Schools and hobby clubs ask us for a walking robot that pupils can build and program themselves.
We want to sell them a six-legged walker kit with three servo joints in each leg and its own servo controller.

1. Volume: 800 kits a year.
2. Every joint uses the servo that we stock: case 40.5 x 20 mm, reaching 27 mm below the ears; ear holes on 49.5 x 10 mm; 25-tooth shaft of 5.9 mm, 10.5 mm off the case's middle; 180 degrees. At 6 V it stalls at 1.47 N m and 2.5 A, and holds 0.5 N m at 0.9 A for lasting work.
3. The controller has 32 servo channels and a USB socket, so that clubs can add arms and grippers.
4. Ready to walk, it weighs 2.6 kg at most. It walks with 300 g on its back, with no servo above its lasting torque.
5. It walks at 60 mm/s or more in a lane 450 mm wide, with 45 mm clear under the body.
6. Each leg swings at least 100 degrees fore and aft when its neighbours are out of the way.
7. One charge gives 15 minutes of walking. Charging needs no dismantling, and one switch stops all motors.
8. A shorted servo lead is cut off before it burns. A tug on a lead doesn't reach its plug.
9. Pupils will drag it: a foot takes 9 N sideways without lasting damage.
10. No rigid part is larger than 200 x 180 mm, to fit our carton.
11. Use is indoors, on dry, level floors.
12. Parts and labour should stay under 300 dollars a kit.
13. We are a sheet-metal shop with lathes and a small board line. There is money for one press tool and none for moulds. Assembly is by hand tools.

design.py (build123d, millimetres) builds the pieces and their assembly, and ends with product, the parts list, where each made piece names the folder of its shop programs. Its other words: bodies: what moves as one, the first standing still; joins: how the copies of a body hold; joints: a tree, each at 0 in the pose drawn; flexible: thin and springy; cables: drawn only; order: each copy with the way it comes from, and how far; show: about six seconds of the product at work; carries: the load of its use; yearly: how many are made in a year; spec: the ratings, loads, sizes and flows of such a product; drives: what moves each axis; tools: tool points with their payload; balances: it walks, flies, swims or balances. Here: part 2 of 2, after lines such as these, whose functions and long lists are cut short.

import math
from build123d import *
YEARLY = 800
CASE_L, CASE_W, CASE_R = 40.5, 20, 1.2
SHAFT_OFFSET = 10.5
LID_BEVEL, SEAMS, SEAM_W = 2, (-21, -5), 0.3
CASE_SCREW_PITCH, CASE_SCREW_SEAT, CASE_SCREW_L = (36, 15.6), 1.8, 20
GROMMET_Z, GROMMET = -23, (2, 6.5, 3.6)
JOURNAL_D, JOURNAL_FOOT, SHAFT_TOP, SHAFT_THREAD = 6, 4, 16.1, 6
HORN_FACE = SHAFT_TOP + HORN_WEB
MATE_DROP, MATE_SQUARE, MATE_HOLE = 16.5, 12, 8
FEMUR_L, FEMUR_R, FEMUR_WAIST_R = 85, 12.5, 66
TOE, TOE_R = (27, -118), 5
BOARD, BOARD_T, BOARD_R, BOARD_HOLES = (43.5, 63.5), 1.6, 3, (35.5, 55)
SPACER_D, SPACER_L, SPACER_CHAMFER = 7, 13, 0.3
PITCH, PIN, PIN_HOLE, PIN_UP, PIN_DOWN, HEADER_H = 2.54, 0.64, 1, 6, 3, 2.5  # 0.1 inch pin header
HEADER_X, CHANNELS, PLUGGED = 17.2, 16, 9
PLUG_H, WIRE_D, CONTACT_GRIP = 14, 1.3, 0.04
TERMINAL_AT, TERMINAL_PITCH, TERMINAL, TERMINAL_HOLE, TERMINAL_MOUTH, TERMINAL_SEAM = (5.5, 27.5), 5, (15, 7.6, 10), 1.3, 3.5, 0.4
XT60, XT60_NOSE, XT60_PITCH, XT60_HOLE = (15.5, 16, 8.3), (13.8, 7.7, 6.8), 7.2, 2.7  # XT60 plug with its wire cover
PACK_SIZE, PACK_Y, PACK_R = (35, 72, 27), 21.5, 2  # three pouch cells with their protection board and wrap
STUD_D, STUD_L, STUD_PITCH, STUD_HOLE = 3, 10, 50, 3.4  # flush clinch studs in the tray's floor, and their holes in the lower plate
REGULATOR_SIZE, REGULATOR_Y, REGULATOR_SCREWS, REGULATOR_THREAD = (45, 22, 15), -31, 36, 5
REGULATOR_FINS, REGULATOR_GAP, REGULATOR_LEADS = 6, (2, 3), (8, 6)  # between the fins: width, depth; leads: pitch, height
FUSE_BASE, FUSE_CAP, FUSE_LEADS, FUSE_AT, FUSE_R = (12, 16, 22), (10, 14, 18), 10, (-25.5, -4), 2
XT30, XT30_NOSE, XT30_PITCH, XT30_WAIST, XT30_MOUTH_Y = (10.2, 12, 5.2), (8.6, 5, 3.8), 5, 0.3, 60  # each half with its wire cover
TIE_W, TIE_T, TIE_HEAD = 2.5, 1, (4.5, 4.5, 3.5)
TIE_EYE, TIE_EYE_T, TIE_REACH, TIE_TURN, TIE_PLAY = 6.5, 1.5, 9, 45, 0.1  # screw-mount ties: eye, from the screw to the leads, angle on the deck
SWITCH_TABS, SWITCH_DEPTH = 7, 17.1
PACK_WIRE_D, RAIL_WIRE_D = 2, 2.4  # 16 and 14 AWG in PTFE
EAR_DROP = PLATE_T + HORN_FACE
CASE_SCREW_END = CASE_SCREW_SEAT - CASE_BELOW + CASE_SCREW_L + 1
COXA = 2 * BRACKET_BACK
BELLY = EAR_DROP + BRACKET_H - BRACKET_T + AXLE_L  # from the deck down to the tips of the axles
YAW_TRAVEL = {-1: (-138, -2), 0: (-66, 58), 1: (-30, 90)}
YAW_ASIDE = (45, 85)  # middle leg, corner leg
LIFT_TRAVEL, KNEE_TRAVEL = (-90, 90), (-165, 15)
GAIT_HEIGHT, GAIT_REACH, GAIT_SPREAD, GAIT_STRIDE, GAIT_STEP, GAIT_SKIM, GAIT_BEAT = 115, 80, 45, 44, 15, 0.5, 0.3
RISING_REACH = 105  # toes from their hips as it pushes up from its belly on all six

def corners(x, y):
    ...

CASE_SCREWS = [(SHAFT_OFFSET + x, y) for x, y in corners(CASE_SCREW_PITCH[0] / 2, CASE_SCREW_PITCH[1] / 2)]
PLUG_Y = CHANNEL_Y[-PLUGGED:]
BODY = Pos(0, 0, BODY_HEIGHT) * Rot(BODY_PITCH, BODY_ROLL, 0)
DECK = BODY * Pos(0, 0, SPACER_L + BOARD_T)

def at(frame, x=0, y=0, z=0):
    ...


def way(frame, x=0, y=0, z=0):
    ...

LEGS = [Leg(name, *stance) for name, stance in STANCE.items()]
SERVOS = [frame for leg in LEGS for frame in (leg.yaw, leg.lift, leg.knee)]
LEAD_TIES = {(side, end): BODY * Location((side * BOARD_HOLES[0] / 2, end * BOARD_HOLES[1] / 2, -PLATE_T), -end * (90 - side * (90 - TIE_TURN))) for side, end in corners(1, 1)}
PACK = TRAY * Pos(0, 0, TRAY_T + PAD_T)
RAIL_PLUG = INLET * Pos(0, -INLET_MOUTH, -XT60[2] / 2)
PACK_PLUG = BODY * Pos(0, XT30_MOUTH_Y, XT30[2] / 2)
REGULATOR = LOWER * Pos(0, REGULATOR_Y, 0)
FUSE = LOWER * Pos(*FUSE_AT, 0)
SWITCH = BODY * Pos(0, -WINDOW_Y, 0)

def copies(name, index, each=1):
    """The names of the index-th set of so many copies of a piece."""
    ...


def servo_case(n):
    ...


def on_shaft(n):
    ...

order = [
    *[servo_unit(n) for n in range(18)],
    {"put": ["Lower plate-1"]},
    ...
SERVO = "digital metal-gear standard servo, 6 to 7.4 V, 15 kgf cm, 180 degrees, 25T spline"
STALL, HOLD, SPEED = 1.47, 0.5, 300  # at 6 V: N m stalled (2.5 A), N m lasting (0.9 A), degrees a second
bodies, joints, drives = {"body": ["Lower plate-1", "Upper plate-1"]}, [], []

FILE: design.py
for i, leg in enumerate(LEGS):
    hip, thigh, shin = (f"{leg.name} {link}" for link in ("hip", "femur", "tibia"))
    bodies[hip] = (copies("Hip bracket", i, 2) + copies("Bracket screw", i, 4) + copies("Bracket nut", i, 4) + servo_case(3 * i) + servo_case(3 * i + 1)
                   + copies("Hip ear screw", i, 8) + copies("Ear nut", i, 8)
                   + [name for piece in ("Bearing inner ring", "Axle thin nut", "Axle screw", "Axle nut") for name in copies(piece, i)])
    bodies[thigh] = copies("Femur", i) + on_shaft(3 * i + 1) + on_shaft(3 * i + 2)
    bodies[shin] = copies("Tibia", i) + servo_case(3 * i + 2) + copies("Knee ear screw", i, 4) + copies("Ear nut", 12 + i, 4)
    for k, (name, on, moves, frame, sense, travel, now) in enumerate((
            ("yaw", "body", hip, leg.yaw, leg.side, YAW_TRAVEL[leg.row], leg.heading),
            ("lift", hip, thigh, leg.lift, -leg.side, LIFT_TRAVEL, leg.rise),
            ("knee", thigh, shin, leg.knee, -leg.side, KNEE_TRAVEL, leg.fold))):
        joints.append({"name": f"{leg.name} {name}", "type": "hinge", "on": on, "moves": moves, "at": at(frame, z=HORN_FACE), "axis": way(frame, z=sense),
                       "range": [round(end - now, 1) for end in travel]})
        drives.append({"joint": f"{leg.name} {name}", "by": copies("Servo case", 3 * i + k) + copies("Servo output", 3 * i + k), "rated": HOLD, "peak": STALL, "speed": SPEED, "brake": False})
    # For the whole of its yaw, a leg needs the others of its side swung out of the way
    joints[3 * i]["after"] = {f"{other.name} yaw": math.copysign(YAW_ASIDE[abs(other.row)], other.row - leg.row) - other.heading
                              for other in LEGS if other.side == leg.side and other is not leg}

# Leads are ordered to length, and nothing lies spare in the body: yaw 200 (front legs 250), lift 250, knee 350.
# Each is gripped by a tie under the deck, nearer the middle than any hip swings, so that a pull ends at a board screw and not at the plug. From tie to plug it never moves.
# From servo to tie it hangs in a loop, which is longer than the ends of its joints' ranges ask. Has / needs, for the tightest front, middle and rear lead:
#   yaw 165 / 96, 92 / 74, 95 / 80; lift 165 / 134, 148 / 107, 143 / 115; knee 270 / 258, 245 / 224, 236 / 230.
# The loops as they hang, in the body's frame, by the link that they swing with: yaw, lift, knee. What stays with the body is 2.5 or more from every hip's sweep.
LEAD_ROUTES = {
    "left front": [
        {"hip": [(-26, -85, -41), (-23, -84, -36)], "body": [(-10, -70, -27), (5, -74, -46), (11, -72, -50), (18, -61, -48), (3, -45, -33), (-19, -39, -24), (-30, -28, -10)]},
        {"hip": [(-58, -99, -57), (-68, -88, -59), (-74, -71, -54), (-77, -56, -47), (-79, -44, -36)], "body": [(-60, -48, -2), (-43, -35, -6)]},
        {"tibia": [(-111, -139, -4)], "femur": [(-109, -112, -6), (-101, -102, -8), (-90, -75, -22)], "hip": [(-76, -34, -25), (-66, -26, -14), (-58, -30, -14)], "body": [(-49, -40, -48), (-36, -26, -16)]}],
    "left middle": [
        {"hip": [(-60, -21, -47), (-54, -21, -50), (-45, -12, -48)], "body": [(-44, -13, -18), (-39, -23, -8)]},
        {"hip": [(-97, -12, -58), (-103, -23, -60), (-107, -33, -52), (-104, -35, -38), (-77, -16, -12)], "body": [(-57, -14, -7), (-36, -21, -6)]},
        {"tibia": [(-158, -13, 7)], "femur": [(-135, -25, 3), (-105, -25, -22)], "hip": [(-115, -15, -35), (-124, -14, -19), (-108, -25, -9), (-90, -26, -18)], "body": [(-49, -19, -28), (-38, -20, -13)]}],
    "left rear": [
        {"hip": [(-58, 63, -38), (-61, 63, -27), (-56, 64, -16)], "body": [(-43, 55, -7), (-36, 31, -6)]},
        {"hip": [(-67, 91, -57), (-75, 83, -58), (-79, 76, -47), (-72, 75, -26), (-60, 73, -14)], "body": [(-40, 54, -6), (-34, 32, -7)]},
        {"tibia": [(-99, 142, 9)], "femur": [(-72, 160, -14), (-62, 153, -23)], "hip": [(-57, 118, -49), (-61, 96, -53), (-61, 80, -51), (-49, 65, -48)], "body": [(-35, 44, -16), (-32, 32, -9)]}],
    "right front": [
        {"hip": [(31, -118, -30), (30, -105, -12)], "body": [(18, -59, -27), (18, -53, -29), (19, -47, -29), (21, -41, -26), (30, -27, -9)]},
        {"hip": [(64, -88, -55), (60, -83, -58), (57, -76, -58), (56, -65, -56), (59, -33, -46)], "body": [(66, -47, -4), (43, -32, -6)]},
        {"tibia": [(116, -114, 16), (108, -126, 8), (98, -128, 11)], "femur": [(88, -114, 21), (79, -98, 15), (82, -67, 4), (79, -50, -7)], "hip": [(44, -32, -24), (35, -39, -13)], "body": [(60, -43, -5), (37, -26, -7)]}],
    "right middle": [
        {"hip": [(54, -22, -38), (52, -2, -20), (52, -2, -13)], "body": [(52, -13, -6), (47, -23, -6)]},
        {"hip": [(94, -19, -59), (98, -32, -47), (109, -29, -20), (101, -22, -10), (84, -19, -12)], "body": [(54, -20, -11), (39, -22, -8)]},
        {"tibia": [(143, -15, 17)], "femur": [(100, -45, -10), (90, -40, -15)], "hip": [(82, -16, -3), (96, -9, 4), (102, -25, -9), (68, -20, -32)], "body": [(42, -20, -11), (36, -19, -7)]}],
    "right rear": [
        {"hip": [(51, 60, -46), (56, 57, -48), (61, 54, -45)], "body": [(54, 44, -6), (44, 30, -6)]},
        {"hip": [(75, 84, -56), (85, 81, -50), (83, 76, -29), (68, 66, -24), (41, 61, -34)], "body": [(36, 32, -12), (33, 27, -9)]},
        {"tibia": [(127, 117, 3)], "femur": [(120, 99, 17), (80, 70, 12)], "hip": [(69, 65, -42), (57, 64, -50), (48, 58, -48), (48, 52, -42)], "body": [(52, 42, -10), (35, 31, -6)]}],
}
# From its tie each lead turns up round the rim of the opening; right side, from the near plug on
LEAD_TURNS = [
    [(15, -11, -3), (15, -10, 5), (21, -11, 9)], [(19, -13, -6), (16, -9, 0), (19, -8, 6)], [(21, -12, -4), (21, -8, 2), (24, -6, 7)],
    [(19, -9, -10), (12, -3, -7), (12, 0, 2)], [(20, -7, -5), (15, 0, -1), (17, 3, 5)], [(17, -1, -13), (14, 3, -8), (19, 4, 3)],
    [(18, 0, -4), (23, -4, 0), (31, 2, 5)], [(16, 9, -8), (13, 6, -3), (15, 6, 3)], [(14, 9, -4), (13, 7, 4), (21, 9, 9)]]
# Arch of each lead over the board's edge, from the near plug on: (outermost x, highest z)
ARCHES = {-1: [(34, 38), (35, 38), (36, 38), (38, 39), (40, 39), (41, 39), (42, 39), (43, 39), (46, 40)],
          1: [(34, 38), (34, 38), (34, 38), (35, 38), (36, 38), (36, 38), (37, 38), (38, 39), (39, 39)]}
ARCH_FOOT_Y, ARCH_FOOT_STEP = -13, 3
WIRES = ("#ee7a22 rubber", "#c8281e rubber", "#5a2c1c rubber")  # signal, supply, ground


def tangents(points, first, last):
    inner = [((b - a).normalized() + (c - b).normalized()).normalized() for a, b, c in zip(points, points[1:], points[2:])]
    return [Vector(first), *inner, Vector(last)]


def arch(side, slot):
    """Up through the opening, out under the board, and over its edge into the plug."""
    (wide, high), y, foot = ARCHES[side][slot], PLUG_Y[slot], ARCH_FOOT_Y + slot * ARCH_FOOT_STEP
    plug_top, r = SPACER_L + BOARD_T + HEADER_H + PLUG_H, (wide - HEADER_X) / 2
    points = [*LEAD_TURNS[slot], (wide - 4, (3 * foot + y) / 4, SPACER_L - 1), (wide, (foot + 2 * y) / 3, 2 * SPACER_L),
              (wide - 0.35 * r, (foot + 7 * y) / 8, high - 0.3 * r), (HEADER_X + 0.8 * r, y, high), (HEADER_X, y, plug_top)]
    return [Vector(at(BODY, side * x, y, z)) for x, y, z in points]


def flat_run(points, first, last, across_first, across_last):
    """For each point of a flat lead, its way along and its way across; it twists evenly from one end to the other."""
    along, across = tangents(points, first, last), [Vector(across_last)]
    for before, after in zip(along[-2::-1], along[::-1]):
        across.insert(0, across[0] - (before + after) * (across[0].dot(before) / (1 + before.dot(after))))
    twist = math.degrees(math.atan(across[0].cross(Vector(across_first)).dot(along[0]) / across[0].dot(Vector(across_first))))
    return [(p, t, v.rotate(Axis((0, 0, 0), t), twist * (1 - n / (len(points) - 1)))) for n, (p, t, v) in enumerate(zip(points, along, across))]


def lead(i, k):
    """The three wires of the lead from leg i's k-th servo, side by side from grommet through tie to plug."""
    leg, servo = LEGS[i], SERVOS[3 * i + k]
    slot, end, route = 3 * (leg.row + 1) + k, 1 if leg.row > 0 else -1, LEAD_ROUTES[leg.name][k]
    tie, place = LEAD_TIES[leg.side, end], slot if end < 0 else PLUGGED - 1 - slot
    grip = Vector(at(tie, TIE_REACH + TIE_PLAY / 2 + (place + 0.5) * WIRE_D, 0, -TIE_T - TIE_PLAY / 2 - 1.5 * WIRE_D))
    grommet, inward = Vector(at(servo, SHAFT_OFFSET - CASE_L / 2 - GROMMET[0], 0, GROMMET_Z)), way(tie, y=-end * leg.side)
    fixed = flat_run([grip, *arch(leg.side, slot)], inward, way(BODY, z=-1), way(BODY, z=1), way(BODY, x=leg.side))
    loop = flat_run([grommet, *[Vector(at(BODY, *p)) for points in route.values() for p in points], grip], way(servo, x=-1), inward, way(servo, y=1), fixed[0][2])
    carriers = ["tibia" if k == 2 else "hip"] + [link for link, points in route.items() for _ in points] + ["body"] * len(fixed)
    links = [link if link == "body" else f"{leg.name} {link}" for link in carriers]
    spread = [WIRE_D] * (len(links) - 1) + [PITCH]
    return [{"d": WIRE_D, "finish": finish, "through": [[link, tuple(p + v * (gap * n)), tuple(t)] for link, (p, t, v), gap in zip(links, loop[:-1] + fixed, spread)]}
            for n, finish in zip((-1, 0, 1), WIRES)]


def power_wire(d, finish, start, route, end):
    """start and end: a place, and the way in the body's frame that the wire leaves it."""
    points = [Vector(start[0]), *[Vector(at(BODY, *p)) for p in route], Vector(end[0])]
    along = tangents(points, way(BODY, *start[1]), -Vector(way(BODY, *end[1])))
    return {"d": d, "finish": finish, "through": [["body", tuple(p), tuple(t)] for p, t in zip(points, along)]}


FORE, AFT, UP, DOWN, RED, BLACK = (0, -1, 0), (0, 1, 0), (0, 0, 1), (0, 0, -1), "red rubber", "black rubber"
VL = (at(DECK, TERMINAL_AT[0] - TERMINAL_PITCH, TERMINAL_AT[1] + TERMINAL[1] / 2 - 2, TERMINAL_MOUTH), AFT)
PACK_MINUS, PACK_PLUS = [(at(PACK, side * XT30_PITCH / 2, PACK_SIZE[1] / 2 - 3, PACK_SIZE[2]), UP) for side in (-1, 1)]
SOCKET_MINUS, SOCKET_PLUS = [(at(PACK_PLUG, side * XT30_PITCH / 2, XT30[1]), AFT) for side in (-1, 1)]
PLUG_MINUS, PLUG_PLUS = [(at(PACK_PLUG, side * XT30_PITCH / 2, -XT30[1]), FORE) for side in (-1, 1)]
FUSE_OUT, FUSE_IN = [(at(FUSE, 0, -FUSE_BASE[1] / 2, (FUSE_BASE[2] + up * FUSE_LEADS) / 2), FORE) for up in (-1, 1)]
RAIL_MINUS, RAIL_PLUS = [(at(RAIL_PLUG, side * XT60_PITCH / 2, -XT60[1]), FORE) for side in (-1, 1)]
SWITCH_IN = (at(SWITCH, SWITCH_TABS / 2, 0, -SWITCH_DEPTH), DOWN)
SWITCH_TO_REGULATOR, SWITCH_TO_LOGIC = [(at(SWITCH, -SWITCH_TABS / 2, side * PACK_WIRE_D * 0.6, -SWITCH_DEPTH), DOWN) for side in (-1, 1)]
IN_PLUS, IN_MINUS, OUT_PLUS, OUT_MINUS = [(at(REGULATOR, x, y, REGULATOR_LEADS[1]), (math.copysign(1, x), 0, 0)) for x, y in corners(REGULATOR_SIZE[0] / 2, REGULATOR_LEADS[0] / 2)]

# Rails
#   Pack rail, 11.1 V (12.6 full, 10.2 spent): pack, XT30, 20 A fuse, main switch (20 A), regulator; return: regulator, XT30, pack. Wire 16 AWG.
#     From a spent pack it carries 5 A walking, 11 A with all servos working and 13.5 A at the regulator's limit, two thirds of what fuse and switch bear for good.
#     A charge walks for about 17 minutes. The charger goes on the pack's half of the XT30, at the tail of the deck.
#   Servo rail, 6 V: regulator, XT60 (30 A) under the board, supply plane, a resettable fuse for each channel, its middle pin; return: outer pins, ground plane, XT60. Wire 14 AWG.
#     8 A walking and 16 A with all servos working. Stalled servos ask for up to 45 A, but the regulator holds the rail to 20 A, and they weaken.
#     A channel's fuse holds 1.5 A for good, passes a stall's 2.5 A for seconds, and trips by 3 A, its pin's rating: a shorted lead or bridge is cut off within a second.
#     The processor measures the rail, and stops its pulses if it stays under 5 V. At switch-on it starts one leg after another (7.5 A each).
#     Once a middle toe has stood over 85 mm from its yaw axis, or a corner toe over 100 mm, for 10 s in all since the last rest,
#     it lays the robot down and stops its pulses for 20 s.
#     The terminal (10 A) carries none of this current. Its ways VS and GND stay free, for a bench supply of at most 10 A with the XT60 pulled.
#   Logic rail, 3.3 V, 60 mA: from the switch to terminal VL, a resettable fuse, a diode and the AMS1117, so that a sag of the servo rail doesn't reach it; or from USB.
#     The processor measures the pack at VL: at 10.5 V it blinks its lamp, lies down and stops its pulses. The pack's own board cuts off at 9 V.
# Each servo holds its own motor, H-bridge and potentiometer and has no brake. Its lead (22 AWG, 0.9 A running, 2.5 A stalled, 3 A a pin)
#   brings supply, ground and the pulse: left legs on channels 8 to 16, right legs on 24 to 32, front to rear, each yaw, lift, knee.
# Stop: the main switch on the deck opens the pack rail, and with it all eighteen drives. Its wires end in insulated 4.8 mm receptacles, which aren't drawn
cables = [wire for i in range(6) for k in range(3) for wire in lead(i, k)] + [
    *[power_wire(PACK_WIRE_D, finish, start, [(side * XT30_PITCH / 2, y, z) for y, z in ((61, -13), (78, -11), (81, -6), (79, 0))], end)
      for side, finish, start, end in ((1, RED, PACK_PLUS, SOCKET_PLUS), (-1, BLACK, PACK_MINUS, SOCKET_MINUS))],
    power_wire(PACK_WIRE_D, RED, PLUG_PLUS, [(2, 39, 3), (0, 29, 2), (-11, -5, -11), (-16, -15, -16), (-20, -20, -23), (-24, -19, -33)], FUSE_IN),
    power_wire(PACK_WIRE_D, RED, FUSE_OUT, [(-24, -34, -37), (-19, -41, -34), (-10, -48, -31), (0, -54, -25)], SWITCH_IN),
    power_wire(PACK_WIRE_D, RED, SWITCH_TO_REGULATOR, [(-6, -55, -24), (-24, -43, -31), (-30, -39, -37), (-29, -36, -44)], IN_PLUS),
    power_wire(PACK_WIRE_D, BLACK, PLUG_MINUS, [(-5, 28, 2), (-11, 16, -6), (-21, 5, -17), (-32, -8, -29), (-34, -18, -38), (-29, -25, -45)], IN_MINUS),
    power_wire(PACK_WIRE_D, RED, SWITCH_TO_LOGIC, [(-3, -49, -25), (-3, -35, -25), (-5, -12, -12), (-9, 3, -5), (-12, 23, 1), (-7, 36, 9), (-2, 36, 15)], VL),
    power_wire(RAIL_WIRE_D, BLACK, OUT_MINUS, [(33, -22, -38), (25, -14, -24), (-5, -15, -17), (-10, -21, -7), (-7, -21, 4)], RAIL_MINUS),
    power_wire(RAIL_WIRE_D, RED, OUT_PLUS, [(28, -34, -45), (31, -31, -39), (29, -28, -29), (11, -25, -6), (5, -19, 6)], RAIL_PLUS),
]


def posed(leg, back, raised, reach=GAIT_REACH, height=GAIT_HEIGHT):
    """Joint values that put a toe so far behind the middle of its stride and so high over the floor, with the deck level at that height."""
    spread = math.radians(GAIT_SPREAD * leg.row)
    toe = Vector(leg.side * reach * math.cos(spread), reach * math.sin(spread) + back, TOE_R + GAIT_SKIM + raised - height)
    aside = (leg.hip.inverse() * leg.tibia).position.Y
    out = math.sqrt(toe.X**2 + toe.Y**2 - aside**2)
    x, z, shin = out - COXA, toe.Z + EAR_DROP + MATE_DROP, math.hypot(*TOE)
    span = math.hypot(x, z)
    heading = math.atan2(toe.Y, leg.side * toe.X) - math.atan2(aside, out)
    rise = math.atan2(z, x) + math.acos((FEMUR_L**2 + span**2 - shin**2) / (2 * FEMUR_L * span))
    fold = -math.acos((span**2 - FEMUR_L**2 - shin**2) / (2 * FEMUR_L * shin)) - math.atan2(TOE[0], -TOE[1])
    return {f"{leg.name} {joint}": round(math.degrees(angle) - now, 1)
            for joint, angle, now in (("yaw", heading, leg.heading), ("lift", rise, leg.rise), ("knee", fold, leg.fold))}


def step(*moves, seconds=GAIT_BEAT):
    """One beat: each move is some legs, by their numbers, and the place that their toes go to."""
    return {"move": {joint: value for legs, toe in moves for i in legs for joint, value in posed(LEGS[i], *toe).items()}, "seconds": seconds}


ALL_LEGS, MIDDLE_LEGS, TRIPODS = range(6), (1, 4), ((0, 2, 4), (1, 3, 5))
SWING, PUSH, AHEAD, BEHIND = (0, GAIT_STEP), (0, 0), (-GAIT_STRIDE / 2, 0), (GAIT_STRIDE / 2, 0)
show = [
    *[{"move": {"right front yaw": yaw, "right front knee": knee}, "seconds": 0.5} for yaw, knee in ((-25, 95), (-10, 10))],
    {"move": {f"{leg.name} lift": 12 for leg in LEGS}, "seconds": GAIT_BEAT},
    *[step((ALL_LEGS, (0, raised, RISING_REACH, height)), seconds=seconds) for raised, height, seconds in ((GAIT_STEP / 3, BELLY, 0.4), (0, BELLY, 0.1), (0, GAIT_HEIGHT, 0.7))],
    *[step((legs, toe), seconds=0.2) for legs in (MIDDLE_LEGS, TRIPODS[0]) for toe in (SWING, PUSH)],
    *[step(*zip(TRIPODS, toes)) for toes in [(PUSH, SWING), (BEHIND, AHEAD), (SWING, PUSH), (AHEAD, BEHIND)] * 2 + [(PUSH, SWING), (PUSH, PUSH)]],
]

ANODISED = {"material": "aluminium 5052-H32", "finish": "#232327 anodised aluminium"}
PLATED = "zinc steel"
PAYLOAD = 0.3
BEARING = "flanged ball bearing F693ZZ 3 x 8 x 4"
TIE = {"bought": "cable tie 2.5 x 100", "material": "PA6", "finish": "black plastic", "grams": 0.2, "flexible": True}
LEAD_TIE = {**TIE, "bought": "screw-mount cable tie 2.5 x 110, eye for M3, 80 N", "grams": 0.3}
product = {
    "name": "18-servo aluminium hexapod robot",
    "yearly": YEARLY,
    "pieces": {
        "Upper plate": {"folder": "upper_plate", **ANODISED},
        "Lower plate": {"folder": "lower_plate", **ANODISED},
        # Folded as T4, then aged to T6
        "Hip bracket": {"folder": "hip_bracket", **ANODISED, "material": "aluminium 6061-T6"},
        "Femur": {"folder": "femur", **ANODISED},
        "Tibia": {"folder": "tibia", **ANODISED},
        "Pack tray": {"folder": "pack_tray", **ANODISED},
        "Horn": {"folder": "horn", "material": "aluminium 6061-T6", "finish": "aluminium"},
        "Pillar": {"folder": "pillar", "material": "brass C360", "finish": "brass"},
        "Board spacer": {"folder": "board_spacer", "material": "PA6", "finish": "white plastic"},
        "Controller": {"folder": "controller", "material": "FR4", "finish": "#1c4f8f plastic"},
        # Motor, gears, potentiometer and driver are inside the case and count in its grams
        "Servo case": {"bought": SERVO, "material": "PA6-GF30", "finish": "#1d1d20 plastic", "grams": 50,
                       "threads": [{"male": False, "d": 2, "pitch": 0.4, "from": [x, y, SEAMS[0]], "to": [x, y, CASE_SCREW_END]} for x, y in CASE_SCREWS]},
        "Servo output": {"bought": SERVO, "material": "brass", "finish": "brass", "grams": 6,
                         "threads": [{"male": False, "d": 3, "pitch": 0.5, "from": [0, 0, SHAFT_TOP], "to": [0, 0, SHAFT_TOP - SHAFT_THREAD]}]},
        # The case screws are long self-tappers that come in the servo, and the plug comes on its lead
        "Servo case screw": {"bought": f"ISO7045 M2x{CASE_SCREW_L}", "finish": PLATED},
        "Servo plug": {"bought": "servo lead plug, JR type, 3 x 2.54 mm, 3 A", "material": "PA6", "finish": "black plastic", "grams": 1},
        "Servo header": {"bought": "pin header 3 x 9, 2.54 mm, 3 A a pin", "material": "PBT-GF30", "finish": "black plastic", "grams": 1.7},
        "Terminal block": {"bought": "screw terminal block MX126-5.0-03P, 3 ways, 5 mm pitch, 10 A", "material": "PA6", "finish": "#1679c8 plastic", "grams": 2.6},
        "Rail socket": {"bought": "XT60PW-M board socket, 30 A lasting, 60 A peak", "material": "PA6", "finish": "black plastic", "grams": 4},
        "Rail plug": {"bought": "XT60 plug, 30 A lasting, 60 A peak", "material": "PA6", "finish": "black plastic", "grams": 4},
        "Bearing outer ring": {"bought": BEARING, "material": "bearing steel", "finish": "steel", "grams": 0.7},
        "Bearing inner ring": {"bought": BEARING, "material": "bearing steel", "finish": "steel", "grams": 0.25},
        "Axle thin nut": {"bought": "ISO4035 M3", "finish": PLATED},
        "Axle screw": {"bought": "ISO7380 M3x12", "finish": PLATED},
        "Axle nut": {"bought": "ISO10511 M3", "finish": PLATED},
        "Pillar screw": {"bought": "ISO7045 M3x8", "finish": PLATED},
        "Bracket screw": {"bought": "ISO7045 M3x6", "finish": PLATED},
        "Bracket nut": {"bought": "ISO4035 M3", "finish": PLATED},
        "Centre screw": {"bought": "ISO7045 M3x6", "finish": PLATED},
        "Horn screw": {"bought": "ISO7045 M3x6", "finish": PLATED},
        "Hip ear screw": {"bought": "ISO7045 M4x8", "finish": PLATED},

        "Knee ear screw": {"bought": "ISO7045 M4x10", "finish": PLATED},
        "Ear nut": {"bought": "ISO4032 M4", "finish": PLATED},
        "Board screw": {"bought": "ISO7045 M3x25", "finish": PLATED},
        "Board nut": {"bought": "ISO10511 M3", "finish": PLATED},
        "Tray stud": {"bought": f"STUD M{STUD_D}x{STUD_L}", "finish": PLATED},
        "Tray nut": {"bought": "ISO10511 M3", "finish": PLATED},
        "Battery": {"bought": "lithium polymer battery pack 3S 11.1 V 1500 mAh, with 20 A protection and balancing board and thermistor", "material": "PVC", "finish": "black plastic", "grams": 135},
        "Battery pad": {"bought": "self-adhesive non-slip silicone strip 130 x 35 x 1", "material": "silicone", "finish": "black rubber", "grams": 4.5},
        "Battery socket": {"bought": "XT30 socket on the pack's lead, 15 A lasting, 30 A peak", "material": "PA6", "finish": "black plastic", "grams": 1.5},
        "Battery plug": {"bought": "XT30 plug, 15 A lasting, 30 A peak", "material": "PA6", "finish": "black plastic", "grams": 1.5},
        "Plug tie": TIE,
        "Holder tie": TIE,
        "Front lead tie": LEAD_TIE,
        "Rear lead tie": LEAD_TIE,
        "Fuse holder": {"bought": "inline holder with mini blade fuse 20 A 32 V", "material": "PVC", "finish": "black plastic", "grams": 8},
        "Battery strap": {"bought": "hook-and-loop strap 12 x 180", "material": "fabric", "finish": "black fabric", "grams": 1.5, "flexible": True},
        "Regulator": {"bought": "step-down servo regulator (UBEC), 9 to 25 V in, 6 V 20 A out, with current limit and thermal cut-out", "material": "aluminium 6063-T6", "finish": "#232327 anodised aluminium", "grams": 35,
                      "threads": [{"male": False, "d": 3, "pitch": 0.5, "from": [side * REGULATOR_SCREWS / 2, 0, 0], "to": [side * REGULATOR_SCREWS / 2, 0, REGULATOR_THREAD]} for side in (-1, 1)]},
        "Regulator screw": {"bought": "ISO7045 M3x6", "finish": PLATED},
        "Main switch": {"bought": "snap-in rocker switch 21 x 15, 20 A 12 V DC", "material": "PA6", "finish": "black plastic", "grams": 4},
    },
    "bodies": bodies,
    "joins": [
        *[[name, "Controller-1", "solder"] for name in copies("Servo header", 0, 2) + ["Terminal block-1", "Rail socket-1"]],
        ["Main switch-1", "Upper plate-1", "snap"],
        # Plugs hold by their spring contacts and pull off by hand
        *[[name, f"Servo header-{k // PLUGGED + 1}", "press"] for k, name in enumerate(copies("Servo plug", 0, 18))],
        ["Battery socket-1", "Battery plug-1", "press"],
        ["Rail plug-1", "Rail socket-1", "press"],
        *[[name, "Pack tray-1", "press"] for name in copies("Tray stud", 0, 2)],
        ["Battery pad-1", "Pack tray-1", "glue"],
        *[["Holder tie-1", name, "tie"] for name in ("Lower plate-1", "Fuse holder-1")],
        *[["Plug tie-1", name, "tie"] for name in ("Upper plate-1", "Battery plug-1")],
        # The strap is drawn tight and closes on itself by hook and loop
        *[["Battery strap-1", name, "tie"] for name in ("Lower plate-1", "Battery-1")],
    ],
    "joints": joints,
    "drives": drives,
    "balances": True,
    "tools": [{"on": "Upper plate-1", "at": at(BODY), "payload_kg": PAYLOAD}],
    "carries": [{"on": ["Upper plate-1"], "newtons": round(9.81 * PAYLOAD)}],
    "cables": cables,
    "order": order,
    "show": show,
    "spec": {
        "grams": 2340,
        "volts": 6,  # the servo rail
        # For the frame's strength, beyond what the servos push at this reach: a middle toe under half of weight and payload, and dragged sideways until its yaw servo gives
        "loads": [{"on": "Tibia-2", "newtons": newtons, "way": direction, "at": at(LEGS[1].tibia, *TOE)} for newtons, direction in ((13, (0, 0, 1)), (9, (0, 1, 0)))],
    },
}
